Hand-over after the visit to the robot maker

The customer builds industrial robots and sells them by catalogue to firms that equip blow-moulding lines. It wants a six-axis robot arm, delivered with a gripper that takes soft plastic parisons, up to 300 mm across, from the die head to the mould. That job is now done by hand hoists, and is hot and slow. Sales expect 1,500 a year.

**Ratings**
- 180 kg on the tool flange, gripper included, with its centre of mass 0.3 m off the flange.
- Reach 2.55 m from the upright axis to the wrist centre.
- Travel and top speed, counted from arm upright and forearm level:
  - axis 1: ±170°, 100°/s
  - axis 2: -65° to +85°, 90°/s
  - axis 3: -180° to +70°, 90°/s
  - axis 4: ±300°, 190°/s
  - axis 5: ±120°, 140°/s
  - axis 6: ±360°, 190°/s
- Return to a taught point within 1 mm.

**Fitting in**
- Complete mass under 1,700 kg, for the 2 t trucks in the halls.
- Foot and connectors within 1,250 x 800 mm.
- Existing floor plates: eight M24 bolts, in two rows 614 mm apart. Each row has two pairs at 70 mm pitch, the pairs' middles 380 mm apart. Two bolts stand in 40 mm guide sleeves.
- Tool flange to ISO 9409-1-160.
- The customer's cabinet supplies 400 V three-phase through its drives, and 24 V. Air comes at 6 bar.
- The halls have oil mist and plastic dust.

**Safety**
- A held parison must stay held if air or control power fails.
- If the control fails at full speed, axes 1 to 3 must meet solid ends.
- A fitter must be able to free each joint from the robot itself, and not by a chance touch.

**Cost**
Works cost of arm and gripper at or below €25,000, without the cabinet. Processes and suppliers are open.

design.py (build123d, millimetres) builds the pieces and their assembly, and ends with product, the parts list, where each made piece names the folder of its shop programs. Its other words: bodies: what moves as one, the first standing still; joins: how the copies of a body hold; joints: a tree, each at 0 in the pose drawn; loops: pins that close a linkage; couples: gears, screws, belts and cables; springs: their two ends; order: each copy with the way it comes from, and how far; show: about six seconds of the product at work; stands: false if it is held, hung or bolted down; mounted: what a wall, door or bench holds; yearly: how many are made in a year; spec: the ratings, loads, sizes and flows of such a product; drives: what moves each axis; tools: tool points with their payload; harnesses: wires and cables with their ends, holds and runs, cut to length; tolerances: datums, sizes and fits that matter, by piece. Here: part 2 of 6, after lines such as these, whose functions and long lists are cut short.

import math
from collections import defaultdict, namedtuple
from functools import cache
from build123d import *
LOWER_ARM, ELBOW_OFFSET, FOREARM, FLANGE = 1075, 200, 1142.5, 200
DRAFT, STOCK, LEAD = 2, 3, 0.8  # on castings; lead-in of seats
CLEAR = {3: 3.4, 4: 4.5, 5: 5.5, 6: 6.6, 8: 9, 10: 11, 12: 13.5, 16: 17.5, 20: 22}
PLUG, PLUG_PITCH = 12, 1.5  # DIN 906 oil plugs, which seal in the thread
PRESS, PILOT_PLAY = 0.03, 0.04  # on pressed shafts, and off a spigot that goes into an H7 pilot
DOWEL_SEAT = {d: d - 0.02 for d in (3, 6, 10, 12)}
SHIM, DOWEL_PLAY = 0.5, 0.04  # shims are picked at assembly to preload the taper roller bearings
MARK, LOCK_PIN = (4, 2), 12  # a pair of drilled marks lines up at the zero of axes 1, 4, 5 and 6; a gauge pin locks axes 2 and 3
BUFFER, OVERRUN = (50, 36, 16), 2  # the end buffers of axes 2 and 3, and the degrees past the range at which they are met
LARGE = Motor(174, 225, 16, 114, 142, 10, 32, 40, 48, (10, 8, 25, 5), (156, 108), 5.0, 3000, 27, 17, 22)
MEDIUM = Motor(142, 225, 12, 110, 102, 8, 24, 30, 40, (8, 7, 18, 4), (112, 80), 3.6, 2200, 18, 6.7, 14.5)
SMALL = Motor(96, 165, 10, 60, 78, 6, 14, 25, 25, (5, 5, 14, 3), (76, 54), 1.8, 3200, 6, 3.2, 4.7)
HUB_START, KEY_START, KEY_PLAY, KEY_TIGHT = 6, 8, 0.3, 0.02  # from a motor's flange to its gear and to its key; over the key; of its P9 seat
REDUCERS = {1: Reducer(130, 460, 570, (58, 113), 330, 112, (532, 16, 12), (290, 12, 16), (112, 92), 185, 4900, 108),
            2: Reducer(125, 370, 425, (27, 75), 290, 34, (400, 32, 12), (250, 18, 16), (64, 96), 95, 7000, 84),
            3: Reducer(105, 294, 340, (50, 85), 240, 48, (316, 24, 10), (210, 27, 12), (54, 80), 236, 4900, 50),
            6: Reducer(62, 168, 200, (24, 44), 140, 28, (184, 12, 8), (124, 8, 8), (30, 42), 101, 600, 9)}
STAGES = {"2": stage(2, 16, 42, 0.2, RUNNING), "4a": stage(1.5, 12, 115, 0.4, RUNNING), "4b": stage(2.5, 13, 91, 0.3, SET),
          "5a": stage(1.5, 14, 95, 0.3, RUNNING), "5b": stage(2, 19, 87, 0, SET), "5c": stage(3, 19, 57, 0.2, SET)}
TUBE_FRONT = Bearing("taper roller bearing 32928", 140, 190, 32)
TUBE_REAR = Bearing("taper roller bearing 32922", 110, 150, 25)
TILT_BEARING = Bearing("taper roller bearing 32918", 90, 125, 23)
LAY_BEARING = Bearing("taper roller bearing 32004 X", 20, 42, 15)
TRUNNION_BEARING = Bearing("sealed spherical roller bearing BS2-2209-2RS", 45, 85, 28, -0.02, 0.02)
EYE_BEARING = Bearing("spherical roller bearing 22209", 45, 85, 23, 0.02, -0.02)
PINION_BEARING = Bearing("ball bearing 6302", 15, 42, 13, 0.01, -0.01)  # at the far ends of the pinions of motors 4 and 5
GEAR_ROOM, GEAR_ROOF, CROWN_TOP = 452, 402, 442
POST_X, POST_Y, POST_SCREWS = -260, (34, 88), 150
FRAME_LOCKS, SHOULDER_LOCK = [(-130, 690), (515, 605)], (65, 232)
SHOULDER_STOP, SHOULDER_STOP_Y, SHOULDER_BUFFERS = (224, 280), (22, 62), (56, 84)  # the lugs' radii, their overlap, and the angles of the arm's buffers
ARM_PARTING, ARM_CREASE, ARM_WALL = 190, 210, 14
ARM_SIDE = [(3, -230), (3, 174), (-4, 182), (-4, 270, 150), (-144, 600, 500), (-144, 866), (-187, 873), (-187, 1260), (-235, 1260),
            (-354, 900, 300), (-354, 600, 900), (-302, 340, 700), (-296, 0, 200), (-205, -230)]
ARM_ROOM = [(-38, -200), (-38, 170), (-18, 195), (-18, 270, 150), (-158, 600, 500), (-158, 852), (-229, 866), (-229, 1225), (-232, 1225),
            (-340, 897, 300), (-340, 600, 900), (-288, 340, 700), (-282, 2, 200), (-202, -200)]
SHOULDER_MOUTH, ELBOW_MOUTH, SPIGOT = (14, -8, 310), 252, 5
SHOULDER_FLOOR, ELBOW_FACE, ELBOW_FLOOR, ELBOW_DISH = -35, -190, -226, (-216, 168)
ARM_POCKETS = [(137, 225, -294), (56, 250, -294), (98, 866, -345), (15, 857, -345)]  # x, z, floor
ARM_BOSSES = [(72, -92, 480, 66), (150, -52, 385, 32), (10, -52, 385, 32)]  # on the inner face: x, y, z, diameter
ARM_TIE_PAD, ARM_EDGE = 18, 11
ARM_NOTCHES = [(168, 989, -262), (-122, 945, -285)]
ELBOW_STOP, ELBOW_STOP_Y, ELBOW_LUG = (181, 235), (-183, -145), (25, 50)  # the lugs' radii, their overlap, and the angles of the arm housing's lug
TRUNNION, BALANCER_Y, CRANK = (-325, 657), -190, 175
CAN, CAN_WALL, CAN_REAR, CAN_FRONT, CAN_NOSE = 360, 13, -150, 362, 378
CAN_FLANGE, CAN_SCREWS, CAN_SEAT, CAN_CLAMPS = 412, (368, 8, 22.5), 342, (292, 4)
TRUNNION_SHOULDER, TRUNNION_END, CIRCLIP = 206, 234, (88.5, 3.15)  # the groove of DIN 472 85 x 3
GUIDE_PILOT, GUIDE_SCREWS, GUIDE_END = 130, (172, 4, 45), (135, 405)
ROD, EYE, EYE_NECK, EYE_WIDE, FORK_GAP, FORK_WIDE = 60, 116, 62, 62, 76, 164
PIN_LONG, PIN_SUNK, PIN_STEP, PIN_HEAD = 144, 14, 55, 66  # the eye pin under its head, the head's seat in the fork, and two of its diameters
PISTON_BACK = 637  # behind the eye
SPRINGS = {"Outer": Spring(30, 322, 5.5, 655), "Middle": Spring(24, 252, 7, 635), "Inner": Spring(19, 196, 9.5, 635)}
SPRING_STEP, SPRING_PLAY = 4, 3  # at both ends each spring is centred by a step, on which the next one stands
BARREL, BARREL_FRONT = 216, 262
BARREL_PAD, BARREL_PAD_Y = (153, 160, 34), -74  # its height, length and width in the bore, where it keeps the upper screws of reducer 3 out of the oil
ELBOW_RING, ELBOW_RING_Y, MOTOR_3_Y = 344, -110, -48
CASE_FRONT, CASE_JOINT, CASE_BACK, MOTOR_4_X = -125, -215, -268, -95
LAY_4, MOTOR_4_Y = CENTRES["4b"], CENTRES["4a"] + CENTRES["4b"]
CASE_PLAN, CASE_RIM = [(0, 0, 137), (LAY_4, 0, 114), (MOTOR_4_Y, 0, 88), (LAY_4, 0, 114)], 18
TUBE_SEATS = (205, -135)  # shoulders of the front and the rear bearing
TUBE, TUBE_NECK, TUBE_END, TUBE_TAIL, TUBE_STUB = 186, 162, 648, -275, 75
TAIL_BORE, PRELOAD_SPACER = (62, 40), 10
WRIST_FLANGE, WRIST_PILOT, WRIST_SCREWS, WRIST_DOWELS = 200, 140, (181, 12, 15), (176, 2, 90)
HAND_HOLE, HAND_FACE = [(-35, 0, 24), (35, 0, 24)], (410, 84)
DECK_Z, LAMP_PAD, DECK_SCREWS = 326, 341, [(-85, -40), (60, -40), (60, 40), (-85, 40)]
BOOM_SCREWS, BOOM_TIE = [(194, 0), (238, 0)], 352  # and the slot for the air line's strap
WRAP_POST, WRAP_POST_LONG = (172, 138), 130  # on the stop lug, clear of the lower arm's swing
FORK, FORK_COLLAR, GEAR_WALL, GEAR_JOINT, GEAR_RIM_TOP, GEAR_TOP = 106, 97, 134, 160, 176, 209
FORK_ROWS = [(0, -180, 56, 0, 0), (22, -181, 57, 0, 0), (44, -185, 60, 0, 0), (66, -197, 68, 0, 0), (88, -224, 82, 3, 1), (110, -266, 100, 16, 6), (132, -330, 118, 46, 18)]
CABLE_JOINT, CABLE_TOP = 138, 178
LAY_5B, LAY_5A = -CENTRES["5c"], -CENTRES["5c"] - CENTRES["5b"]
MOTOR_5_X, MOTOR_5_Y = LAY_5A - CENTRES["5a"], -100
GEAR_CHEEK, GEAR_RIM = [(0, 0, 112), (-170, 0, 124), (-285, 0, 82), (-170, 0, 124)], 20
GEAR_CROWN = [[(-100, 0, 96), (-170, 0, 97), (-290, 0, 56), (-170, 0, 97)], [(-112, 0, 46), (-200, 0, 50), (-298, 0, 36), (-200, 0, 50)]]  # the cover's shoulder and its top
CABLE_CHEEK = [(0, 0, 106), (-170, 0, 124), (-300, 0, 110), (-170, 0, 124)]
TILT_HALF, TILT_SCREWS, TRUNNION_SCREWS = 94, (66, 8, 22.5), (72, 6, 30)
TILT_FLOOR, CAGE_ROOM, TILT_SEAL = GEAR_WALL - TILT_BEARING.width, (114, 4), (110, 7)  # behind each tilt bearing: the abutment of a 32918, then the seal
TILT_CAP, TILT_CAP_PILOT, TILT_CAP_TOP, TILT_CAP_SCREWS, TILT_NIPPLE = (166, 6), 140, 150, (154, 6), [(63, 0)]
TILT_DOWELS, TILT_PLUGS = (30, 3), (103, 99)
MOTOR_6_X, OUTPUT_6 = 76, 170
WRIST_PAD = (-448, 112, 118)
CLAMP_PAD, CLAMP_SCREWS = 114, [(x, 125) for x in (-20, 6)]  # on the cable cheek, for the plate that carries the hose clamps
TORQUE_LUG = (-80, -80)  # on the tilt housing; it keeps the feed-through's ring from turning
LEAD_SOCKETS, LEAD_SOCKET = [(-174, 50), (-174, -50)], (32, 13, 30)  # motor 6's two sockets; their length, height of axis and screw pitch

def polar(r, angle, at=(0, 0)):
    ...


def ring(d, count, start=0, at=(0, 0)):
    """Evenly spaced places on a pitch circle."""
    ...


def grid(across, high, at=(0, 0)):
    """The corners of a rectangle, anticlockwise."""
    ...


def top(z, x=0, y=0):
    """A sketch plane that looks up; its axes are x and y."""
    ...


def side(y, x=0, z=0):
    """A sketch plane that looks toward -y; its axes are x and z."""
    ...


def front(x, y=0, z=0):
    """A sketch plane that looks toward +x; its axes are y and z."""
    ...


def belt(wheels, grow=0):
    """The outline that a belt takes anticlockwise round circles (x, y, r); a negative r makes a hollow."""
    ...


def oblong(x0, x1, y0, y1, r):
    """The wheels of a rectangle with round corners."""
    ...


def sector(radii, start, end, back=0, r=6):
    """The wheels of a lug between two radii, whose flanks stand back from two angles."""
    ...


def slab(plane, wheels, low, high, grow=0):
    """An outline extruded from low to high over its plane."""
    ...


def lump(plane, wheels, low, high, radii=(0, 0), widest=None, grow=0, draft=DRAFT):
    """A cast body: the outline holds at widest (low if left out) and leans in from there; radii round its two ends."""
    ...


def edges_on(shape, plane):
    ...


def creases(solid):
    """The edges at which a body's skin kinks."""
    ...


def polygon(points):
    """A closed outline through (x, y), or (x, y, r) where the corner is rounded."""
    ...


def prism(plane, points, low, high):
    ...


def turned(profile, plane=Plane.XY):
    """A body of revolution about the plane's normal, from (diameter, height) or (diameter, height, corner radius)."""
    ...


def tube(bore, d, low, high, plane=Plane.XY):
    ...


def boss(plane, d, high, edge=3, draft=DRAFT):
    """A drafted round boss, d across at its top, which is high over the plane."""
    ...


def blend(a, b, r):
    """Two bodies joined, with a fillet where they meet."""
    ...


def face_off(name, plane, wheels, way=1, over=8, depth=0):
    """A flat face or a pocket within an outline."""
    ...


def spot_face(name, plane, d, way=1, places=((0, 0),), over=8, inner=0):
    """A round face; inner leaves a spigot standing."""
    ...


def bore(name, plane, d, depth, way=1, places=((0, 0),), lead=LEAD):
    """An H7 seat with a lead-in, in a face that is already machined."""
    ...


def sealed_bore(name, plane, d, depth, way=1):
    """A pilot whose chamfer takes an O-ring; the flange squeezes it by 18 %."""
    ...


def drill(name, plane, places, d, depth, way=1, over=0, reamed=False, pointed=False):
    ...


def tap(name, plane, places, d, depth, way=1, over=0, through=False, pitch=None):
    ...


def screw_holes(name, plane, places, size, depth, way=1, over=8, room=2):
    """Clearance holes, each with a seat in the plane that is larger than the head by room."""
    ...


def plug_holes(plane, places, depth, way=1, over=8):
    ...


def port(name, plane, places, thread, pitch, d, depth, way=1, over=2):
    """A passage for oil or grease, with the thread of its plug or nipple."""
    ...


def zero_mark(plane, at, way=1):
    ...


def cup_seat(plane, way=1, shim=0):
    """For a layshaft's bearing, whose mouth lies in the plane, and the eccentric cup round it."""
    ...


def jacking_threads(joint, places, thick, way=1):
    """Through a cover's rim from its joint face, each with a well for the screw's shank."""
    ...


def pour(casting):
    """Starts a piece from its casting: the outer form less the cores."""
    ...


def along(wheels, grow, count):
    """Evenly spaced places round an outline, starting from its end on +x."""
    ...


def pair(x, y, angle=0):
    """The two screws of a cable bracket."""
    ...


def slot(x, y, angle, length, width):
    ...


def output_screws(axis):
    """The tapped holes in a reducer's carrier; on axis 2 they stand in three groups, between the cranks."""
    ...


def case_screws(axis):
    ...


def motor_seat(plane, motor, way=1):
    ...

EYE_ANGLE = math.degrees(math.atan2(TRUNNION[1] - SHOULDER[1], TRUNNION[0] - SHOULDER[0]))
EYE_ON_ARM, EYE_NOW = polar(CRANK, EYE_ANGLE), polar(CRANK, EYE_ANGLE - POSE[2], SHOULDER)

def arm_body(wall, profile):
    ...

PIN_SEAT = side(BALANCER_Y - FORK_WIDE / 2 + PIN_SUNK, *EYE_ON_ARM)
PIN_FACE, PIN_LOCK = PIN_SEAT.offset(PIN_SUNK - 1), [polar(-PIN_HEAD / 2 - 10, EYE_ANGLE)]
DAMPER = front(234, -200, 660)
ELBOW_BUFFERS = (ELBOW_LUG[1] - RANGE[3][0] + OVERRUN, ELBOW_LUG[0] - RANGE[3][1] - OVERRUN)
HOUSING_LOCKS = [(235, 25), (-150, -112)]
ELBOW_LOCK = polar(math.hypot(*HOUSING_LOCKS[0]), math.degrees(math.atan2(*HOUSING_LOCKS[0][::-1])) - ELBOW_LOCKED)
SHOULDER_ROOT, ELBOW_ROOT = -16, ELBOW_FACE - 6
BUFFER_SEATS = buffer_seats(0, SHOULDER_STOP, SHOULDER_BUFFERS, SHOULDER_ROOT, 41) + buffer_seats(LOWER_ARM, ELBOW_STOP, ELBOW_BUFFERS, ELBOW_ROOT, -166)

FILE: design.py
@cache
def lower_arm_casting():
    eye = side(BALANCER_Y, *EYE_ON_ARM)
    rod_sweep = [(0, 0, EYE / 2 + 8), (*polar(190, EYE_ANGLE - 82), 40), (*polar(130, EYE_ANGLE), 40), (*polar(200, EYE_ANGLE + 102), 40)]
    shoulder_lug = sector(SHOULDER_STOP, *SHOULDER_BUFFERS, BUFFER[2])
    skin = arm_body(0, ARM_SIDE)
    middles = {e: e @ 0.5 for e in creases(skin)}
    with BuildPart() as form:
        add(skin.fillet(ARM_EDGE, [e for e, p in middles.items() if p.Y < -ARM_CREASE - 1 or (-150 < p.Y < -STOCK and 200 < p.Z < 862)]))
        add([lump(side(y, x, z), oblong(-24, 24, -20, 20, 7), 0, 90, (3, 0), draft=-4) for x, z, y in ARM_NOTCHES], mode=Mode.SUBTRACT)
        add(boss(side(-320, 43, 161), 28, -26, 3, 10), mode=Mode.SUBTRACT)
        add(Solid.revolve(Rot(0, -8, 0) * (front(0) * polygon([(-32, 282), (-32, 302), (-1, 299, 3), (-1, 285, 3)])), 52, Axis.Y))
        add(lump(eye, [(0, 0, 56), (*polar(-70, EYE_ANGLE), 76)], -FORK_WIDE / 2, FORK_WIDE / 2, (8, 8), 0))
        add(boss(side(-330, 122, 575), 32, 30, 4))
        add([lump(side(0), slot(x, z, 0, 66, 32), low, high, (0, 3)) for x, z, low, high in ((72, 387, 296, 322), (54, 822, 345, 360))])
        add(lump(side(0), slot(68, 555, 0, 200, 42), 98, 140, (5, 0), 140))
        add([boss(side(y - 24, x, z), d, -36, 4) for x, y, z, d in ARM_BOSSES])
        add(boss(DAMPER.offset(-24), 44, 24, 2, 8))
        add(lump(side(0), shoulder_lug, -SHOULDER_STOP_Y[1], -SHOULDER_ROOT, (3, 0), -SHOULDER_ROOT))
        for end, way, outer in zip(ELBOW_BUFFERS, (1, -1), (ELBOW_STOP[1], ELBOW_STOP[1] + 20)):
            add(lump(side(0, 0, LOWER_ARM), sector((ELBOW_STOP[0] - 2, outer), *sorted((end, end + way * 32)), BUFFER[2]), -ELBOW_STOP_Y[1], -ELBOW_ROOT, (3, 0), -ELBOW_ROOT))
        add([boss(side(y + STOCK + 1, 0, z), d, 16, 3, 10) for y, z, d in ((0, 0, 190), (ELBOW_FACE, LOWER_ARM, 150))], mode=Mode.SUBTRACT)  # oil rooms
    with BuildPart() as core:
        add(arm_body(ARM_WALL, ARM_ROOM))
        add(boss(side(-120, *SHOULDER_MOUTH[:2]), SHOULDER_MOUTH[2] - 4, 240, 0, 1.2))
        add([boss(side(-231, 0, LOWER_ARM), ELBOW_MOUTH - 4, 170, 0, 1.2), boss(side(ELBOW_DISH[0] - 16, 0, LOWER_ARM), ELBOW_DISH[1], -16, 4, 10)])
        add(lump(eye, [(0, 0, 60), (*polar(60, EYE_ANGLE), 90)], -FORK_WIDE / 2 - 2, FORK_WIDE / 2 + 2, (8, 8), 0), mode=Mode.SUBTRACT)
        add([slab(side(y), slot(x, z, 90, 76, 44), -ARM_TIE_PAD, 8) for x, z, y in ARM_POCKETS], mode=Mode.SUBTRACT)
        add(slab(side(0), shoulder_lug, 0, STOCK - SHOULDER_FLOOR, 35), mode=Mode.SUBTRACT)
        add(lump(eye, rod_sweep, -FORK_GAP / 2, FORK_GAP / 2, widest=0))
    return form.part, [core.part]


def make_lower_arm():
    elbow = lambda y: side(y, 0, LOWER_ARM)
    with BuildPart() as arm:
        pour(lower_arm_casting())
        face_off("shoulder face", side(0), oblong(-210, 275, -220, 186, 20), -1)
        bore("shoulder pilot", side(0), REDUCERS[2].carrier, SPIGOT, -1)
        spot_face("elbow face", elbow(ELBOW_FACE), 340, -1)
        bore("elbow pilot", elbow(ELBOW_FACE), REDUCERS[3].carrier, SPIGOT, -1)
        screw_holes("shoulder screws", side(SHOULDER_FLOOR), output_screws(2), 16, 31)
        screw_holes("elbow screws", elbow(ELBOW_FLOOR), output_screws(3), 12, 32)
        plug_holes(side(SHOULDER_FLOOR - STOCK), ring(120, 2, 90), 27, over=0)
        plug_holes(elbow(ELBOW_DISH[0]), ring(100, 2), 15, over=0)
        spot_face("eye pin seat", PIN_SEAT, PIN_HEAD + 4, over=PIN_SUNK + 28)
        bore("eye pin bore", PIN_SEAT, EYE_BEARING.bore, PIN_LONG + 2)
        bore("eye pin mouth", PIN_SEAT, PIN_STEP, (FORK_WIDE - FORK_GAP) / 2 - PIN_SUNK + 2)
        drill("gauge pin holes", side(SHOULDER_STOP_Y[1]), [SHOULDER_LOCK], LOCK_PIN, 20, -1, reamed=True)
        drill("gauge pin holes", elbow(ELBOW_STOP_Y[1]), [ELBOW_LOCK], LOCK_PIN, 20, -1, 1, reamed=True)
        spot_face("lock washer seat", PIN_FACE, 26, places=PIN_LOCK, over=29)
        tap("lock screw", PIN_FACE, PIN_LOCK, 8, 17)
        for x, z, y in ARM_POCKETS:
            face_off("bracket pocket", side(y), slot(x, z, 90, 58, 28), over=14)
            drill("bracket screws", side(y), pair(x, z, 90), CLEAR[6], ARM_TIE_PAD + 1)
        tap("equipment screws", side(-322), ring(34, 2, 0, (72, 387)), 8, 12)
        tap("equipment screws", side(-360), [(122, 575), *ring(34, 2, 0, (54, 822))], 8, 10)
        tap("damper screw", DAMPER, [(0, 0)], 8, 10)
        for seat in BUFFER_SEATS:
            tap("buffer screws", seat, pair(0, 0), 6, 10)
    return arm.part


# ---------------------------------------------------------------- Balancer housing

CAN_PLATE = [(*polar(36, a), CAN_FLANGE / 2 - 36) for a in (55, 125, 235, 305)]
SPRING_SEATS = [(s.outer - 2 * s.wire - SPRING_PLAY - up, SPRING_STEP * (k + up)) for k, s in enumerate(SPRINGS.values()) for up in (0, 1)]
SEATS_HIGH = SPRING_SEATS[-1][1]


@cache
def balancer_housing_casting():
    rear, inside = CAN_REAR - STOCK, CAN - 2 * CAN_WALL
    can = turned([(0, rear + 4), (CAN, rear + 4), (CAN, CAN_FRONT - 4, 28), (276, CAN_FRONT, 4), (268, CAN_NOSE + STOCK, 8), (0, CAN_NOSE + STOCK)], front(0).rotated((45, 0, 0)))
    trunnion = [(0, 140), (170, 140), (132, 184, 12), (126, TRUNNION_SHOULDER - 6, 5), (58, TRUNNION_SHOULDER - 6), (56, TRUNNION_SHOULDER + STOCK), (54, TRUNNION_SHOULDER + STOCK),
                (51, TRUNNION_END + STOCK), (0, TRUNNION_END + STOCK)]
    can = blend(can, lump(front(0), CAN_PLATE, rear, CAN_REAR + 52, (0, 12)), 8)
    for way in (1, -1):
        can = blend(can, turned([(d, way * y, *r) for d, y, *r in trunnion], side(0)), 10)
    with BuildPart() as form:
        add(can)
        add(lump(side(0), [(128, 170, 14), (178, 170, 14), (164, 192, 13), (142, 192, 13)], -11, 11, (3, 3), 0))
        add([lump(at, [(0, 0, 30), (0, way * 64, 13)], 150, TRUNNION_SHOULDER - 9, (0, 4)) for at, way in ((side(0), 1), (flip(side(0)), -1))])
    core = turned([(0, rear - 80), (inside, rear - 80), (inside, CAN_SEAT, 5), *((d, CAN_SEAT - h) for d, h in SPRING_SEATS), (GUIDE_PILOT - 8, CAN_SEAT - SEATS_HIGH),
                   (GUIDE_PILOT - 8, CAN_NOSE + 70), (0, CAN_NOSE + 70)], front(0))
    return form.part, [core]


def make_balancer_housing():
    with BuildPart() as housing:
        pour(balancer_housing_casting())
        spot_face("rear face", front(CAN_REAR), CAN_FLANGE + 26, -1)
        tap("plate screws", front(CAN_REAR), ring(*CAN_SCREWS), 12, 27, -1)
        spot_face("nose", front(CAN_NOSE), 290)
        bore("guide seat", front(CAN_NOSE), GUIDE_PILOT, CAN_NOSE - CAN_SEAT + SEATS_HIGH + 1)
        tap("guide screws", front(CAN_NOSE), ring(*GUIDE_SCREWS), 10, 18)
        drill("clamping holes", front(CAN_FRONT), ring(*CAN_CLAMPS), 6, CAN_FRONT - CAN_SEAT + 1)
        for way in (1, -1):
            spot_face("trunnion end", side(-way * TRUNNION_END), 80, way)
            spot_face("trunnion", side(-way * TRUNNION_SHOULDER), 90, way, over=TRUNNION_END - TRUNNION_SHOULDER, inner=TRUNNION_BEARING.journal)
        drill("lifting eye", side(-11), [(153, 191)], 14, 22)
    return housing.part


# ---------------------------------------------------------------- Arm housing, its gear cover and the forearm tube

CASE_SCREWS, CASE_DOWELS = along(CASE_PLAN, -10, 14), along(CASE_PLAN, -10, 7)[:4:3]
CASE_PLUGS, CASE_JACKS = [(140, 72), (140, -72)], along(CASE_PLAN, -10, 7)[2::4]
HOUSING_TIES = {"top": (130, 0, 0), "rear": (-180, 110, 180), "lamp": (-180, 0, 180)}


@cache
def arm_housing_casting():
    tube_axis = lambda x, y=0: front(x, y, ELBOW_OFFSET)
    face = -ELBOW_RING_Y + STOCK
    with BuildPart() as form:
        barrel = turned([(0, CASE_FRONT - 10), (BARREL + 40, CASE_FRONT - 10), (BARREL, CASE_FRONT + 30, 40), (BARREL, 228), (BARREL + 6, 234), (BARREL + 6, BARREL_FRONT + STOCK, 5),
                         (0, BARREL_FRONT + STOCK)], tube_axis(0).rotated((20, 0, 0)))
        add(blend(barrel, lump(tube_axis(0), CASE_PLAN, CASE_JOINT - STOCK, CASE_FRONT, (0, 18)), 10))
        add(lump(tube_axis(0, MOTOR_4_Y), oblong(-73, 73, -73, 73, 46), CASE_FRONT - 22, MOTOR_4_X + STOCK))
        add(lump(tube_axis(0, MOTOR_4_Y), [(0, 0, 80)], CASE_FRONT - 22, CASE_FRONT + 14, (0, 4)))
        add(turned([(0, face), (ELBOW_RING, face), (ELBOW_RING - 4, 58, 18), (0, 58)], side(0)))
        add(lump(side(0), [(0, 0, 150), (200, 130, 30), (170, 190, 30), (-110, 190, 30)], 54, 102, (8, 5), 90))
        add(lump(side(0), oblong(-88, 88, -88, 88, 30), -MOTOR_3_Y - STOCK, 70, widest=70))
        add(lump(side(0), [(190, -22, 14), (240, -30, 14), (270, 4, 14), (266, 40, 14), (196, 72, 14)], 62, 138, (5, 5), 90))
        add(lump(side(0), [(100, 10, 50), (215, 20, 40)], 64, 100, (5, 5), 90))
        add(lump(side(0), [(*HOUSING_LOCKS[1], 20), (-110, -82, 34)], 68, 104, (4, 4), 90))
        add(lump(side(0), sector(ELBOW_STOP, *ELBOW_LUG, -3), 80, -ELBOW_STOP_Y[0], (0, 3), 102))
        add([boss(top(280, *p), 34, DECK_Z - 280) for p in DECK_SCREWS])
        add(lump(top(0), [(HOUSING_TIES["top"][0] - 15, 0, 20), (*BOOM_SCREWS[1], 20)], 298, DECK_Z, (0, 3)))
        add(lump(top(0), slot(*HOUSING_TIES["rear"], 64, 36), 304, DECK_Z, (0, 3)))
        add(lump(top(0), slot(*HOUSING_TIES["lamp"], 64, 36), 322, LAMP_PAD, (0, 3)))
    with BuildPart() as core:
        add(turned([(0, -180), (142, -180), (142, TUBE_SEATS[1] - STOCK), (136, TUBE_SEATS[1] - STOCK), (136, -115), (186, -95, 10), (186, 175, 10), (172, 190), (172, TUBE_SEATS[0] + STOCK),
                    (182, TUBE_SEATS[0] + STOCK), (182, BARREL_FRONT + 60), (0, BARREL_FRONT + 60)], tube_axis(0)))
        add(lump(side(0), slot(0, BARREL_PAD[0], 0, *BARREL_PAD[1:]), -BARREL_PAD_Y, BARREL / 2, (4, 0), BARREL / 2), mode=Mode.SUBTRACT)
        add(lump(tube_axis(0), CASE_PLAN, CASE_JOINT - 50, -157, (0, 3), CASE_JOINT, -CASE_RIM, 0.5))
        add(tube(0, 56, -170, MOTOR_4_X + 40, tube_axis(0, MOTOR_4_Y)))
    elbow_core = turned([(0, face + 40), (286, face + 40), (286, 91), (270, 91), (266, 76, 5), (100, 76), (100, 10), (0, 10)], side(0))
    return form.part, [core.part, elbow_core]


def make_arm_housing():
    tube_axis = lambda x, y=0: front(x, y, ELBOW_OFFSET)
    with BuildPart() as housing:
        pour(arm_housing_casting())
        spot_face("reducer face", side(ELBOW_RING_Y), ELBOW_RING + 4)
        sealed_bore("reducer pilot", side(ELBOW_RING_Y), REDUCERS[3].body, 22)
        tap("reducer screws", side(ELBOW_RING_Y), case_screws(3), 10, 22)
        face_off("motor 3 pad", side(MOTOR_3_Y), oblong(-100, 100, -100, 90, 32), -1)
        motor_seat(side(MOTOR_3_Y), LARGE, -1)
        drill("locking holes", side(-140), HOUSING_LOCKS, LOCK_PIN, 80, reamed=True)
        zero_mark(side(-BARREL / 2 - 3), (BARREL_FRONT - 10, ELBOW_OFFSET))
        tap("wrap post", side(ELBOW_STOP_Y[0]), [WRAP_POST], 8, 14)
        spot_face("nose", tube_axis(BARREL_FRONT), BARREL + 32)
        bore("front bearing seat", tube_axis(BARREL_FRONT), TUBE_FRONT.seat, BARREL_FRONT - TUBE_SEATS[0])
        face_off("motor 4 pad", tube_axis(MOTOR_4_X, MOTOR_4_Y), oblong(-86, 86, -86, 86, 30))
        motor_seat(tube_axis(MOTOR_4_X, MOTOR_4_Y), MEDIUM)
        face_off("joint face", tube_axis(CASE_JOINT), [(x, y, r + 22) for x, y, r in CASE_PLAN], -1)
        spot_face("rear bearing face", tube_axis(-155), TUBE_REAR.d + 12, -1)
        bore("rear bearing seat", tube_axis(-155), TUBE_REAR.seat, 155 + TUBE_SEATS[1], -1)
        cup_seat(tube_axis(-155, LAY_4), -1)
        tap("cover screws", tube_axis(CASE_JOINT), CASE_SCREWS, 8, 18, -1)
        drill("cover dowels", tube_axis(CASE_JOINT), CASE_DOWELS, DOWEL_SEAT[6], 9, -1, reamed=True)
        plug_holes(tube_axis(CASE_FRONT), CASE_PLUGS, 33, over=0)
        tap("deck screws", top(DECK_Z), DECK_SCREWS, 10, 19)
        tap("boom screws", top(DECK_Z), BOOM_SCREWS, 10, 17)
        tap("bracket screws", top(DECK_Z), pair(*HOUSING_TIES["top"]) + pair(*HOUSING_TIES["rear"]), 6, 12)
        tap("lamp bracket screws", top(LAMP_PAD), pair(*HOUSING_TIES["lamp"]), 6, 12)
    return housing.part


@cache
def gear_cover_casting():
    with BuildPart() as form:
        add(lump(front(0), CASE_PLAN, CASE_BACK + 8, CASE_JOINT + STOCK, (14, 0), CASE_JOINT + STOCK, draft=1.2))
        add([boss(front(CASE_BACK + 12, y), d, -12 - stock, 3, 10) for y, d, stock in ((0, 126, STOCK), (LAY_4, 66, 0), (MOTOR_4_Y, 60, -3))])
    with BuildPart() as core:
        add(lump(front(0), CASE_PLAN, CASE_BACK + 18, CASE_JOINT + 40, (6, 0), CASE_JOINT + STOCK, -CASE_RIM - 5))
        add([boss(front(CASE_BACK + 10, y), d, high, 2) for y, d, high in ((LAY_4, 78, 15), (MOTOR_4_Y, 62, 17))], mode=Mode.SUBTRACT)
        add(boss(front(CASE_JOINT), TUBE_STUB + 5, -90, 0, 1.5))
    return form.part, [core.part]


def make_gear_cover():
    with BuildPart() as cover:
        pour(gear_cover_casting())
        face_off("joint face", front(CASE_JOINT), [(x, y, r + 22) for x, y, r in CASE_PLAN])
        cup_seat(front(-243, LAY_4), shim=SHIM)
        spot_face("bearing boss", front(-243, MOTOR_4_Y), 88)
        bore("pinion bearing seat", front(-243, MOTOR_4_Y), PINION_BEARING.seat, PINION_BEARING.width)
        spot_face("pinion relief", front(-245 - PINION_BEARING.width, MOTOR_4_Y), 34, over=3)
        drill("dowels", front(CASE_JOINT), CASE_DOWELS, 6 + DOWEL_PLAY, 9, reamed=True)
        jacking_threads(front(CASE_JOINT), CASE_JACKS, 20)
        spot_face("seal boss", front(CASE_BACK), 152, -1)
        bore("seal seat", front(CASE_BACK), 95, 11, -1)
        screw_holes("cover screws", front(CASE_JOINT - 20), CASE_SCREWS, 8, 20, -1, 30, 1)
        plug_holes(front(CASE_BACK + 8), CASE_PLUGS, 11, -1, 0)
    return cover.part


# Turned from the tail to the collar: stub, nut thread, wheel seat, rear bearing, shank, front bearing, seal land
TUBE_STEPS = [(TUBE_STUB, TUBE_TAIL), (90, -218), (100, -195), (TUBE_REAR.journal, -159), (124, TUBE_SEATS[1] + PRELOAD_SPACER), (TUBE_FRONT.journal, TUBE_SEATS[0] - 5),
              (160, TUBE_SEATS[0] + TUBE_FRONT.width), (204, BARREL_FRONT + 4)]
TUBE_KEY = (-177, 34, 28, 3.3)  # middle, length, width, corners; the low form of DIN 6885, for hollow shafts
HAND_SCREWS = [(x, z) for x in (-58, 58) for z in (-21, 21)]


def stepped(steps, end, edge=LEAD):
    """A shaft's outline from (diameter, start) steps that grow, each with a lead-in."""
    return [p for (d, z), (_, to) in zip(steps, [*steps[1:], (0, end)]) for p in ((d - 2 * edge, z), (d, z + edge), (d, to))]


@cache
def forearm_tube_casting():
    tail, end = TUBE_TAIL - STOCK, TUBE_END + STOCK
    rough = [p for (d, z), (_, to) in zip(TUBE_STEPS, [*TUBE_STEPS[1:], (0, 288)]) for p in ((d + 2 * STOCK, z - STOCK), (d + 2 * STOCK, to - STOCK))]
    form = turned([(0, tail), *rough, (TUBE + 2, 292, 8), (TUBE - 2, 535, 30), (TUBE_NECK, 562, 30), (TUBE_NECK, TUBE_END - 18, 3), (WRIST_FLANGE, TUBE_END - 17), (WRIST_FLANGE, end), (0, end)],
                  front(0).rotated((90, 0, 0)))
    with BuildPart() as core:
        add(turned([(0, tail - 60), (58, tail - 60), (58, -200), (96, -100), (100, 230), (152, 310, 20), (152, 520, 20), (128, 565), (128, end + 60), (0, end + 60)], front(0).rotated((90, 0, 0))))
        add(slab(side(0, HAND_FACE[0]), HAND_HOLE, -90, -66, 20), mode=Mode.SUBTRACT)
        add(lump(side(0, HAND_FACE[0]), HAND_HOLE, -130, -40, widest=-40))
    return form, [core.part]


def make_forearm_tube():
    hand = side(HAND_FACE[1], HAND_FACE[0])
    with BuildPart() as shaft:
        pour(forearm_tube_casting())
        add(turned([(0, TUBE_TAIL - 10), (0, TUBE_TAIL), *stepped(TUBE_STEPS, 295), (240, 295), (240, TUBE_TAIL - 10)], front(0)), mode=Mode.SUBTRACT)
        add(turned([(0, TUBE_END - 7), (WRIST_PILOT, TUBE_END - 7), (WRIST_PILOT, TUBE_END - LEAD), (WRIST_PILOT + 2 * LEAD, TUBE_END), (240, TUBE_END), (240, TUBE_END + 10),
                    (0, TUBE_END + 10)], front(0)), mode=Mode.SUBTRACT)
        add(turned([(0, TUBE_TAIL), (TAIL_BORE[0] + 2 * LEAD, TUBE_TAIL), (TAIL_BORE[0], TUBE_TAIL + LEAD), (TAIL_BORE[0], TUBE_TAIL + TAIL_BORE[1]), (0, TUBE_TAIL + TAIL_BORE[1])], front(0)),
            mode=Mode.SUBTRACT)
        face_off("hand hole face", hand, [(x, z, r + 18) for x, z, r in HAND_HOLE], -1, 12)
        tap("plate screws", hand, HAND_SCREWS, 5, 9, -1)
        face_off("keyway", side(50 - 6, TUBE_KEY[0]), [(*p, TUBE_KEY[3]) for p in grid(*(size - 2 * TUBE_KEY[3] for size in TUBE_KEY[1:3]))], -1)
        drill("wrist screws", front(TUBE_END), ring(*WRIST_SCREWS), CLEAR[10], 19)
        drill("wrist dowels", front(TUBE_END), ring(*WRIST_DOWELS), 10 + DOWEL_PLAY, 19, reamed=True)
        zero_mark(side(-TUBE_STEPS[-1][0] / 2), (BARREL_FRONT + 12, 0))
        add(tube(TUBE_NECK + 1, 240, TUBE_END - 24, TUBE_END - 15, front(0)), mode=Mode.SUBTRACT)
    return shaft.part


# ---------------------------------------------------------------- Wrist

WRIST_BACK = TUBE_END - FOREARM
GEAR_SCREWS, CABLE_SCREWS = along(GEAR_CHEEK, -11, 22), along(CABLE_CHEEK, -9, 8)
GEAR_DOWELS = along(GEAR_CHEEK, -GEAR_RIM / 2, 11)[:6:5]
WRIST_PLUGS, GEAR_JACKS = [(-264, 22), (-166, -26)], along(GEAR_CHEEK, -GEAR_RIM / 2, 11)[4::6]
MOTOR_5_POCKET = [(-366, 0, 32), (-335, -31, 46), (-247, -58, 22), (-219, -24, 25), (-219, 24, 25), (-247, 58, 22), (-335, 31, 46)]  # the cables come up behind the motor
LEAD_SOCKET_SCREWS = [p for at in LEAD_SOCKETS for p in ring(LEAD_SOCKET[2], 2, 90, at)]
# Rows of the neck: x, y from and to, half height, corner radius
NECK_ROWS = [(WRIST_BACK + 12, -97, 97, 97, 95), (-440, -101, 106, 98, 86), (-385, -118, 128, 102, 62), (-320, -130, 132, 110, 40), (-250, -130, 132, 115, 30), (-150, -130, 132, 118, 26)]


def neck(wall, rows):
    return Solid.make_loft([front(x) * belt(oblong(y0, y1, -half, half, r), -wall) for x, y0, y1, half, r in rows])

@cache
def wrist_housing_casting():
    with BuildPart() as form:
        add(neck(0, NECK_ROWS))
        add(turned([(0, WRIST_BACK - 6 - STOCK), (WRIST_PILOT + 6, WRIST_BACK - 6 - STOCK), (WRIST_PILOT + 6, WRIST_BACK - STOCK), (WRIST_FLANGE, WRIST_BACK - STOCK),
                    (WRIST_FLANGE, WRIST_BACK + 22), (170, WRIST_BACK + 36), (0, WRIST_BACK + 36)], front(0)))
        add(lump(side(0), GEAR_CHEEK, FORK - 10, GEAR_JOINT + STOCK, (14, 0), GEAR_JOINT + STOCK))
        add(lump(side(0), CABLE_CHEEK, -CABLE_JOINT - STOCK, 10 - FORK, (0, 14)))
        add(lump(side(0), slot(WRIST_PAD[0], 0, WRIST_PAD[2], 60, 38), -WRIST_PAD[1], -80, (3, 0), -80))
        window = [(-z, *rest) for z, *rest in FORK_ROWS[:0:-1]] + FORK_ROWS
        add(Solid.make_loft([top(z) * belt(oblong(back, 300, -FORK - gear, FORK + cable, r)) for z, back, r, gear, cable in window]), mode=Mode.SUBTRACT)
        add(lump(top(0), oblong(CLAMP_SCREWS[0][0] - 14, CLAMP_SCREWS[1][0] + 14, CABLE_JOINT - 26, CABLE_JOINT + 1, 5), 96, CLAMP_PAD, (0, 2), 100))
        add([boss(side(way * (FORK + 4)), 130, way * (FORK + 4 - FORK_COLLAR), 2) for way in (1, -1)])
    with BuildPart() as gear_core:
        add(lump(side(0), GEAR_CHEEK, GEAR_WALL + 2, GEAR_JOINT + 45, (2, 0), GEAR_JOINT, -GEAR_RIM, 0.5))
    with BuildPart() as core:
        add(neck(13, NECK_ROWS[:4]) & tube(0, 400, WRIST_BACK + 38, -366, front(0)))
        add(tube(0, 120, WRIST_BACK - 60, -430, front(0)))
        add(lump(side(0), MOTOR_5_POCKET, -CABLE_JOINT - 45, -MOTOR_5_Y - STOCK, (0, 3), -CABLE_JOINT, draft=0.3))
        add(tube(0, 56, 80, GEAR_WALL + 10, side(0, MOTOR_5_X)))
        add(gear_core.part)
        add(tube(0, 104, -CABLE_JOINT - 45, GEAR_WALL + 10, side(0)))
    return form.part, [core.part]


def make_wrist_housing():
    floor = lambda x: side(-GEAR_WALL, x)
    with BuildPart() as wrist:
        pour(wrist_housing_casting())
        spot_face("spigot end", front(WRIST_BACK - 6), WRIST_PILOT + 32, -1)
        spot_face("flange face", front(WRIST_BACK), WRIST_FLANGE + 24, -1, inner=WRIST_PILOT - PILOT_PLAY)
        tap("flange screws", front(WRIST_BACK), ring(*WRIST_SCREWS), 10, 17, -1)
        drill("flange dowels", front(WRIST_BACK), ring(*WRIST_DOWELS), DOWEL_SEAT[10], 16, -1, reamed=True)
        face_off("gear joint face", side(-GEAR_JOINT), [(x, z, r + 22) for x, z, r in GEAR_CHEEK])
        tap("gear cover screws", side(-GEAR_JOINT), GEAR_SCREWS, 8, 17)
        drill("gear cover dowels", side(-GEAR_JOINT), GEAR_DOWELS, DOWEL_SEAT[6], 9, reamed=True)
        for x in (LAY_5A, LAY_5B):
            cup_seat(floor(x))
        face_off("cable joint face", side(CABLE_JOINT), [(x, z, r + 22) for x, z, r in CABLE_CHEEK], -1)
        tap("cable cover screws", side(CABLE_JOINT), CABLE_SCREWS, 6, 13, -1)
        tap("lead socket screws", side(CABLE_JOINT), LEAD_SOCKET_SCREWS, 4, 9, -1)
        tap("holes for extra equipment", side(WRIST_PAD[1]), pair(WRIST_PAD[0], 0, WRIST_PAD[2]), 6, 10, -1)
        spot_face("tilt bearing face", side(-GEAR_WALL), 180)
        bore("cap pilot", side(CABLE_JOINT), TILT_CAP_PILOT, CABLE_JOINT - GEAR_WALL, -1)
        tap("cap screws", side(CABLE_JOINT), ring(*TILT_CAP_SCREWS), 5, 12, -1)
        for way in (1, -1):
            bore("tilt bearing seat", side(-way * GEAR_WALL), TILT_BEARING.seat, TILT_BEARING.width, way)
            spot_face("cage room", side(-way * (TILT_FLOOR - CAGE_ROOM[1])), CAGE_ROOM[0], way, over=CAGE_ROOM[1])
            bore("seal seat", side(-way * (TILT_FLOOR - CAGE_ROOM[1])), *TILT_SEAL, way, lead=0.4)
        face_off("motor pad", side(MOTOR_5_Y, MOTOR_5_X), oblong(-73, 73, -73, 73, 34), -1)
        motor_seat(side(MOTOR_5_Y, MOTOR_5_X), MEDIUM, -1)
        drill("gauge seat", front(GEAR_CHEEK[0][2] - 2), [(-FORK - 18, 0)], 14, 6, over=2, pointed=True)  # its point is the zero mark
        tap("clamp plate screws", top(CLAMP_PAD), CLAMP_SCREWS, 8, 14)
        for angle in (30, 60):
            tap("holes for hose clamps", Plane(Rot(angle, 0, 0) * Pos(WRIST_BACK + 13, 0, WRIST_FLANGE / 2)), [(0, 0)], 6, 10)
    return wrist.part


@cache
def wrist_gear_cover_casting():
    rim = GEAR_JOINT - STOCK
    rows = [(rim, GEAR_CHEEK, 0), (GEAR_RIM_TOP + 1, GEAR_CHEEK, -1), (GEAR_TOP - 13, GEAR_CROWN[0], 0), (GEAR_TOP, GEAR_CROWN[1], 0)]
    shell = Solid.make_loft([side(-h) * belt(wheels, grow) for h, wheels, grow in rows], True)
    form = shell.fillet(12, [e for h, _, _ in rows[1::2] for e in edges_on(shell, side(-h))])
    rooms = [(rim - 35, GEAR_CHEEK, -GEAR_RIM - 1.5), (rim, GEAR_CHEEK, -GEAR_RIM), (GEAR_RIM_TOP - 5, GEAR_CHEEK, -GEAR_RIM - 1), (GEAR_TOP - 20.5, GEAR_CROWN[0], -4), (GEAR_TOP - 7, GEAR_CROWN[1], -4)]
    with BuildPart() as core:
        add(Solid.make_loft([side(-h) * belt(wheels, grow) for h, wheels, grow in rooms], True))
        add([boss(side(-GEAR_TOP, x), d, 188 - GEAR_TOP - stock, 2) for x, d, stock in ((LAY_5A, 76, 0), (LAY_5B, 76, 0), (MOTOR_5_X, 58, 2))], mode=Mode.SUBTRACT)
    return form, [core.part]


def make_wrist_gear_cover():
    with BuildPart() as cover:
        pour(wrist_gear_cover_casting())
        face_off("joint face", side(-GEAR_JOINT), [(x, z, r + 22) for x, z, r in GEAR_CHEEK], -1)
        for x in (LAY_5A, LAY_5B):
            cup_seat(side(-188, x), -1, SHIM)
        spot_face("bearing boss", side(-188, MOTOR_5_X), 66, -1)
        bore("pinion bearing seat", side(-188, MOTOR_5_X), PINION_BEARING.seat, PINION_BEARING.width, -1)
        spot_face("pinion relief", side(-190 - PINION_BEARING.width, MOTOR_5_X), 34, -1, over=3)
        drill("dowels", side(-GEAR_JOINT), GEAR_DOWELS, 6 + DOWEL_PLAY, 9, -1, reamed=True)
        jacking_threads(side(-GEAR_JOINT), GEAR_JACKS, 14, -1)
        screw_holes("cover screws", side(-GEAR_JOINT - 10), GEAR_SCREWS, 8, 10, over=30, room=1)
        plug_holes(side(-GEAR_TOP), WRIST_PLUGS, 12, over=0)
    return cover.part


def cable_dome(wall):
    """A skirt, and a crown that falls away toward the forearm."""
    crown = [(0, 0, 80), (-120, 0, 88), (-215, 0, 60), (-120, 0, 88)]
    rows = [(CABLE_JOINT - 38, CABLE_CHEEK, -wall - 2)] * bool(wall)
    rows += [(CABLE_JOINT - STOCK, CABLE_CHEEK, -wall), (CABLE_JOINT + 21 - 0.9 * wall, CABLE_CHEEK, -wall - 1), (CABLE_TOP - wall, crown, -wall / 2)]
    dome = Solid.make_loft([side(y) * belt(wheels, grow) for y, wheels, grow in rows], True)
    return dome.fillet(20 - wall, [e for y, _, _ in rows[-2:] for e in edges_on(dome, side(y))])


@cache
def wrist_cable_cover_casting():
    rim = CABLE_JOINT - STOCK
    with BuildPart() as form:
        add(cable_dome(0))
        add(boss(side(CABLE_TOP - 2), 136, -4, 1, 20))
    with BuildPart() as core:
        add(cable_dome(5))
        add([lump(side(0), [(x, z, 11)], -CABLE_TOP, -rim) for x, z in CABLE_SCREWS], mode=Mode.SUBTRACT)
    return form.part, [core.part]


def make_wrist_cable_cover():
    with BuildPart() as cover:
        pour(wrist_cable_cover_casting())
        face_off("joint face", side(CABLE_JOINT), [(x, z, r + 22) for x, z, r in CABLE_CHEEK])
        screw_holes("cover screws", side(CABLE_JOINT + 10), CABLE_SCREWS, 6, 10, -1, 28)
    return cover.part


RING_6 = OUTPUT_6 - REDUCERS[6].flange[1]


@cache
def tilt_housing_casting():
    with BuildPart() as form:
        add(turned([(0, -30), (150, -30, 20), (172, 60), (198, 92, 12), (200, RING_6 + STOCK), (0, RING_6 + STOCK)], front(0).rotated((45, 0, 0))))
        add(lump(side(0), [(0, 0, 62), (50, 0, 56)], STOCK - TILT_HALF, TILT_HALF - STOCK, (8, 8), 0))
        add([boss(front(104, *p), 13, -32, 3) for p in case_screws(6)])
        add(lump(front(0), [(*TORQUE_LUG, 10), (*(0.8 * v for v in TORQUE_LUG), 14)], RING_6 - 28, RING_6 + STOCK, (3, 0), RING_6 + STOCK))
        add(turned([(0, -TILT_HALF - STOCK), (106, -TILT_HALF - STOCK), (112, 0), (106, TILT_HALF + STOCK), (0, TILT_HALF + STOCK)], side(0)))
    with BuildPart() as core:
        add(slab(top(0), oblong(-140, 62, -52, 52, 44), -130, 130))
        add(slab(front(0), oblong(-54, 54, -54, 54, 8), -120, MOTOR_6_X - STOCK))
        add(turned([(0, 60), (52, 60), (52, 98), (146, 98), (150, 109), (160, 109), (160, RING_6 + 45), (0, RING_6 + 45)], front(0)))
    return form.part, [core.part]


def make_tilt_housing():
    with BuildPart() as housing:
        pour(tilt_housing_casting())
        spot_face("reducer face", front(RING_6), 256)
        sealed_bore("reducer pilot", front(RING_6), REDUCERS[6].body, 20)
        tap("reducer screws", front(RING_6), [*case_screws(6), TORQUE_LUG], 8, 17)
        face_off("motor pad", front(MOTOR_6_X), oblong(-52, 52, -52, 52, 26), -1)
        motor_seat(front(MOTOR_6_X), SMALL, -1)
        for way, screws, size in ((1, TILT_SCREWS, 10), (-1, TRUNNION_SCREWS, 6)):
            spot_face("hub face", side(-way * TILT_HALF), 134, way)
            bore("hub pilot", side(-way * TILT_HALF), TILT_BEARING.bore + 0.1, SPIGOT, way)
            tap("hub screws", side(-way * (TILT_HALF - SPIGOT)), ring(*screws), size, 2 * size + 3, way)
        drill("wheel dowels", side(SPIGOT - TILT_HALF), ring(*TILT_DOWELS), DOWEL_SEAT[12], 17, reamed=True)
        drill("cable way", side(TILT_HALF - SPIGOT), [(0, 0)], 50, 46, -1)
        for way in (1, -1):
            port("oil plugs", top(way * TILT_PLUGS[1]), [(TILT_PLUGS[0], 0)], PLUG, PLUG_PITCH, 10, 27, way)
        zero_mark(side(-100), (RING_6 - 8, 0))
    return housing.part


# ---------------------------------------------------------------- Small castings of the balancer

BRACKET_SCREWS = ring(POST_SCREWS, 2, 90, (sum(POST_Y) / 2, 0))
BRACKET_FACE, BRACKET_Y = POST_X - TRUNNION[0], BALANCER_Y + TRUNNION_SHOULDER
BRACKET_NIPPLE = top(57, 0, BRACKET_Y + TRUNNION_BEARING.width / 2)
STEM, STEM_PITCH, STEM_LONG = 36, 2, 50  # screwed into the rod up to its shoulder
STEM_OUTLINE = [(STEM - 3, 0), (STEM, 1.5), (STEM, STEM_LONG - 7.5), (STEM - 3, STEM_LONG - 6), (STEM - 3, STEM_LONG), (ROD + 4, STEM_LONG)]
EYE_PORTS = [Plane(Rot(0, -30, 0) * Pos(0, y, EYE / 2 - 1)) for y in (-16, 16)]  # grease goes in by one, through the bearing and out by the other


@cache
def trunnion_bracket_casting():
    middle = -sum(POST_Y) / 2
    with BuildPart() as form:
        add(lump(side(0), [(0, 0, 58), (BRACKET_FACE - 25, -38, 20), (BRACKET_FACE - 25, 38, 20)], -POST_Y[1] + 6, -BRACKET_Y + STOCK, (8, 0), middle))
        add(lump(side(0), oblong(BRACKET_FACE - 35, BRACKET_FACE + STOCK, -97, 97, 8), -POST_Y[1], -POST_Y[0] - 2, (4, 4), middle))
    return form.part, []


def make_trunnion_bracket():
    with BuildPart() as bracket:
        pour(trunnion_bracket_casting())
        spot_face("bearing face", side(BRACKET_Y), 190)
        bore("bearing seat", side(BRACKET_Y), TRUNNION_BEARING.seat, TRUNNION_BEARING.width)
        spot_face("relief", side(BRACKET_Y + TRUNNION_BEARING.width + 3), 77, over=3)
        port("grease nipple", BRACKET_NIPPLE, [(0, 0)], 8, 1, 4, 16, over=0)
        face_off("foot", front(BRACKET_FACE), oblong(-10, 110, -120, 120, 12))
        screw_holes("screws", front(BRACKET_FACE - 32), BRACKET_SCREWS, 16, 32, -1)
    return bracket.part


@cache
def rod_eye_casting():
    end = -EYE_NECK - STEM_LONG - STOCK
    with BuildPart() as form:
        add(lump(side(0), [(0, 0, EYE / 2)], -EYE_WIDE / 2 - STOCK, EYE_WIDE / 2 + STOCK, (12, 12), 0))
        add(turned([(0, end - 1), (STEM + 6, end), (STEM + 6, -EYE_NECK - STOCK - 0.4), (ROD + 2, -EYE_NECK - STOCK), (ROD - 4, -46), (0, -46)], front(0).rotated((90, 0, 0))))
    return form.part, [lump(side(0), [(0, 0, 35)], -65, 65, widest=0)]


def make_rod_eye():
    with BuildPart() as eye:
        pour(rod_eye_casting())
        for way in (1, -1):
            spot_face("cheek", side(-way * EYE_WIDE / 2), EYE + 4, way)
        bore("bearing seat", side(-EYE_WIDE / 2), EYE_BEARING.seat, (EYE_WIDE + EYE_BEARING.width) / 2)
        bore("seal seat", side(EYE_WIDE / 2), 75, 22, -1)
        add(turned([(0, -10), (0, 0), *STEM_OUTLINE, (ROD + 4, -10)], front(-EYE_NECK - STEM_LONG)), mode=Mode.SUBTRACT)
        for at in EYE_PORTS:
            port("grease ports", at, [(0, 0)], 6, 1, 4, 21)
    return eye.part


PISTON, PISTON_THICK, PISTON_SEAT, PISTON_VENTS = 324, 18, 37 - PISTON_BACK, ring(230, 2)


@cache
def piston_casting():
    middle = PISTON_SEAT - PISTON_THICK / 2
    with BuildPart() as form:
        add(lump(top(0), [(0, 0, PISTON / 2 + STOCK)], PISTON_SEAT - PISTON_THICK, PISTON_SEAT, widest=middle))
        add([turned([(0, 0), *SPRING_SEATS[:-1], (SPRING_SEATS[-1][0], SEATS_HIGH + STOCK), (0, SEATS_HIGH + STOCK)], top(PISTON_SEAT)), boss(top(PISTON_SEAT), 120, -22 - STOCK, 0)])
    return form.part, [lump(top(middle), [(0, 0, 20)], -50, 50, widest=0)]


def make_piston():
    with BuildPart() as piston:
        pour(piston_casting())
        spot_face("rod face", top(PISTON_SEAT + SEATS_HIGH), 176)
        spot_face("nut face", top(PISTON_SEAT - 22), 144, -1)
        spot_face("rim", top(PISTON_SEAT - PISTON_THICK - 1), PISTON + 42, over=PISTON_THICK + 2, inner=PISTON)
        bore("rod seat", top(PISTON_SEAT + SEATS_HIGH), 48, 35)
        drill("air holes", top(PISTON_SEAT + SPRING_STEP), PISTON_VENTS, 11, PISTON_THICK + SPRING_STEP)
    return piston.part


# ---------------------------------------------------------------- Turned pieces: (diameter, height) round the section

def bush(outside, bore_d, edge=LEAD):
    """The section of a piece with a plain bore, from its outside's (diameter, from, to) steps."""
    points = []
    for k, (d, a, b) in enumerate(outside):
        rises, falls = k == 0 or outside[k - 1][0] < d - 2 * edge, k == len(outside) - 1 or outside[k + 1][0] < d - 2 * edge
        points += [(d - 2 * edge, a), (d, a + edge)] if rises else [(d, a)]
        points += [(d, b - edge), (d - 2 * edge, b)] if falls else [(d, b)]
    a, b = outside[0][1], outside[-1][2]
    return points + ([(bore_d + 2 * edge, b), (bore_d, b - edge), (bore_d, a + edge), (bore_d + 2 * edge, a)] if bore_d else [(0, b), (0, a)])


def tip(gear):
    return gear.module * (gear.teeth + 2 + 2 * gear.shift)


def cut_teeth(gear, low, high):
    """Involute teeth of 20 degrees in a turned blank; one tooth points along x."""
    m, count, shift, backlash = gear
    pressure, involute = math.radians(20), lambda a: math.tan(a) - a
    base, root, past = m * count / 2 * math.cos(pressure), m * (count / 2 - 1.25 + shift), tip(gear) / 2 + 0.1
    half = lambda r: math.degrees((m * (math.pi / 2 + 2 * shift * math.tan(pressure)) - backlash) / (m * count) + involute(pressure) - involute(math.acos(min(base / r, 1))))
    foot = max(base, root)
    radii = [foot + (past - foot) * t for t in ((0, 0.45, 1) if count > 30 else (0, 0.1, 0.3, 0.62, 1))]
    edges = []
    for k in range(count):
        at = lambda r, way, k=k: polar(r, 360 * k / count + way * half(r))
        for way in (-1, 1):
            edges += [Edge.make_three_point_arc(*(at(r, way) for r in radii[i:i + 3])) for i in range(0, len(radii) - 1, 2)]
            edges += [Edge.make_line(at(root, way), at(foot, way))] if foot > root else []
        edges += [Edge.make_line(at(past, -1), at(past, 1)), Edge.make_line(at(root, 1), at(root, -1, k + 1))]
    extrude(top(low) * Face(Wire.make_circle(past + 2), [Wire(edges)]), high - low, dir=(0, 0, 1), mode=Mode.SUBTRACT, clean=False)


# Gear, the teeth's two faces, the outside's steps, the bore, and the key's width, depth in the wheel or shaft, middle and length
Toothed = namedtuple("Toothed", "gear faces steps bore key")
LAY_SEAT, LAY_JOURNAL, SECOND_SEAT, SHRUNK = 27, LAY_BEARING.journal, 45, 0.08
LAY_PUSHED, HUB_FLOOR = LAY_BEARING.bore - 0.005, 6  # the cone behind the forearm wheel is a push fit, so that its layshaft draws out past the wheel


def toothed(gear, faces, before=(), after=(), bore=0, key=None):
    return Toothed(gear, faces, [*before, (tip(gear), *faces), *after], bore, key)


def pinion(stage, motor, faces, neck, shank=(), journal=()):
    hub_end = motor.reach + HUB_FLOOR
    return toothed(STAGES[stage][0], faces, [(motor.hub, HUB_START, hub_end), *shank, (neck, shank[0][2] if shank else hub_end, faces[0])], journal)


GEARS = {
    "Shoulder pinion": pinion("2", LARGE, (63, 82), 27),
    "Shoulder input wheel": toothed(STAGES["2"][1], (63, 81), bore=25, key=(8, 3.3, 71.5, 18)),
    "Forearm pinion": pinion("4a", MEDIUM, (125, 147), 15, [(26, MEDIUM.reach + HUB_FLOOR, 110)], [(PINION_BEARING.journal, 147, 161)]),
    "Forearm layshaft": toothed(STAGES["4b"][0], (159, 204), [(LAY_PUSHED, 140, 155), (LAY_SEAT, 155, 159)], [(LAY_SEAT + PRESS, 204, 243), (LAY_JOURNAL, 243, 258)], key=(8, 4, 223, 28)),
    "Forearm lay wheel": toothed(STAGES["4a"][1], (222, 240), [(46, 204, 222)], bore=LAY_SEAT, key=(8, 3.3)),
    "Forearm wheel": toothed(STAGES["4b"][1], (163, 200), [(124, 160, 163)], bore=99.9, key=(TUBE_KEY[2], 4.3)),  # pressed on cold, up to bearing and spacer
    "Wrist pinion": pinion("5a", MEDIUM, (51, 68), 17.5, journal=[(17.5, 68, 87), (PINION_BEARING.journal, 87, 101)]),
    "Wrist first layshaft": toothed(STAGES["5b"][0], (167, 186), [(LAY_JOURNAL, 119, 134), (LAY_SEAT + PRESS, 134, 167)], [(LAY_SEAT, 186, 188), (LAY_JOURNAL, 188, 203)], key=(8, 4, 155, 20)),
    "Wrist first wheel": toothed(STAGES["5a"][1], (151, 167), [(46, 143, 151)], bore=LAY_SEAT, key=(8, 3.3)),
    "Wrist second layshaft": toothed(STAGES["5c"][0], (135.5, 169), [(LAY_JOURNAL, 119, 134), (LAY_SEAT, 134, 135.5)],
                                     [(SECOND_SEAT + SHRUNK, 169, 186.5), (LAY_SEAT, 186.5, 188), (LAY_JOURNAL, 188, 203)], key=(14, 5.5, 179.5, 14)),
    "Wrist second wheel": toothed(STAGES["5b"][1], (169, 186), bore=SECOND_SEAT, key=(14, 3.8)),  # shrunk on, which alone holds 1100 N m
    "Tilt wheel": toothed(STAGES["5c"][1], (136, 168), [(TILT_BEARING.journal, TILT_HALF - SPIGOT, GEAR_WALL), (102, GEAR_WALL, 136)]),
}
PINION_MOTORS = {"Shoulder pinion": LARGE, "Forearm pinion": MEDIUM, "Wrist pinion": MEDIUM}
TILT_WHEEL_SEAT, TRUNNION_SEAT, PULLER_THREADS = 143, 130, {"Forearm wheel": ring(160, 3, 60)}


def motor_key(motor):
    """The radius of its keyway's floor in the shaft, and the height of its middle."""
    _, _, length, sunk = motor.key
    return motor.shaft / 2 - sunk, KEY_START + length / 2


def hub_keyway(motor):
    """Its width, the radius of its roof, and the height of the cross hole into which it runs out."""
    width, high, *_ = motor.key
    return width, motor_key(motor)[0] + high + KEY_PLAY, motor.reach - width / 2 - 2


def hub_slot(motor):
    width, roof, end = hub_keyway(motor)
    return prism(top(0), grid(roof, width, (roof / 2, 0)), HUB_START, end)


def motor_hub(motor):
    """A blind, keyed bore, shrunk onto a motor's shaft until its floor meets the shaft's end. The cross hole takes the keyway's chips and lets the air out."""
    width, _, end = hub_keyway(motor)
    drill("shaft bore", top(HUB_START), [(0, 0)], motor.shaft - PRESS, motor.reach - HUB_START, -1, reamed=True)
    drill("run-out hole", front(motor.hub / 2), [(0, end)], width + 2, (motor.hub - motor.shaft) / 2 + 2)
    add(hub_slot(motor), mode=Mode.SUBTRACT)


def wheel_seat(g):
    """The diameter of a layshaft under its wheel."""
    return next(d for d, low, high in g.steps if low < g.key[2] < high)


def keyway(g):
    """Closed for a round-ended key; for a square one it runs out at the seat's end."""
    width, _, middle, length = g.key
    return slot(0, middle, 90, length, width) if length > width else oblong(-width / 2, width / 2, middle - length / 2 - 3.3, middle + length, 3.3)


def cut_gear(name):
    g = GEARS[name]
    with BuildPart() as gear:
        add(turned(bush(g.steps, g.bore, 0.5)))
        if name in PINION_MOTORS:
            motor_hub(PINION_MOTORS[name])
        elif g.bore:
            with BuildSketch(top(g.steps[0][1])):
                Rectangle(g.bore / 2 + g.key[1], g.key[0], align=(Align.MIN, Align.CENTER))
            extrude(amount=g.steps[-1][2] - g.steps[0][1], mode=Mode.SUBTRACT)
            if name in PULLER_THREADS:
                tap("puller threads", top(g.faces[1]), PULLER_THREADS[name], 10, 18)
        elif g.key:
            face_off("keyway", front(wheel_seat(g) / 2 - g.key[1]), keyway(g), over=g.key[1] + 1)
        else:
            screw_holes("hub screws", top(TILT_WHEEL_SEAT), ring(*TILT_SCREWS), 10, TILT_WHEEL_SEAT - g.steps[0][1], over=g.faces[1] - TILT_WHEEL_SEAT)
            drill("dowels", top(g.steps[0][1]), ring(*TILT_DOWELS), 12 + 2 * DOWEL_PLAY, g.faces[1] - g.steps[0][1], -1, reamed=True)
        cut_teeth(g.gear, *g.faces)
    return gear.part


GUIDE_BORE, GUIDE_FLANGE, WIPER = ROD + 5, CAN_NOSE + 14, (70, 7)
SLEEVE_TOP, PIN_SHOULDER = CROWN_TOP + 2, (EYE_BEARING.width - FORK_WIDE) / 2 + PIN_SUNK
CAP_FLANGE, CAP_SEAL = CABLE_JOINT + TILT_CAP[1], TILT_CAP_TOP - TILT_SEAL[1]
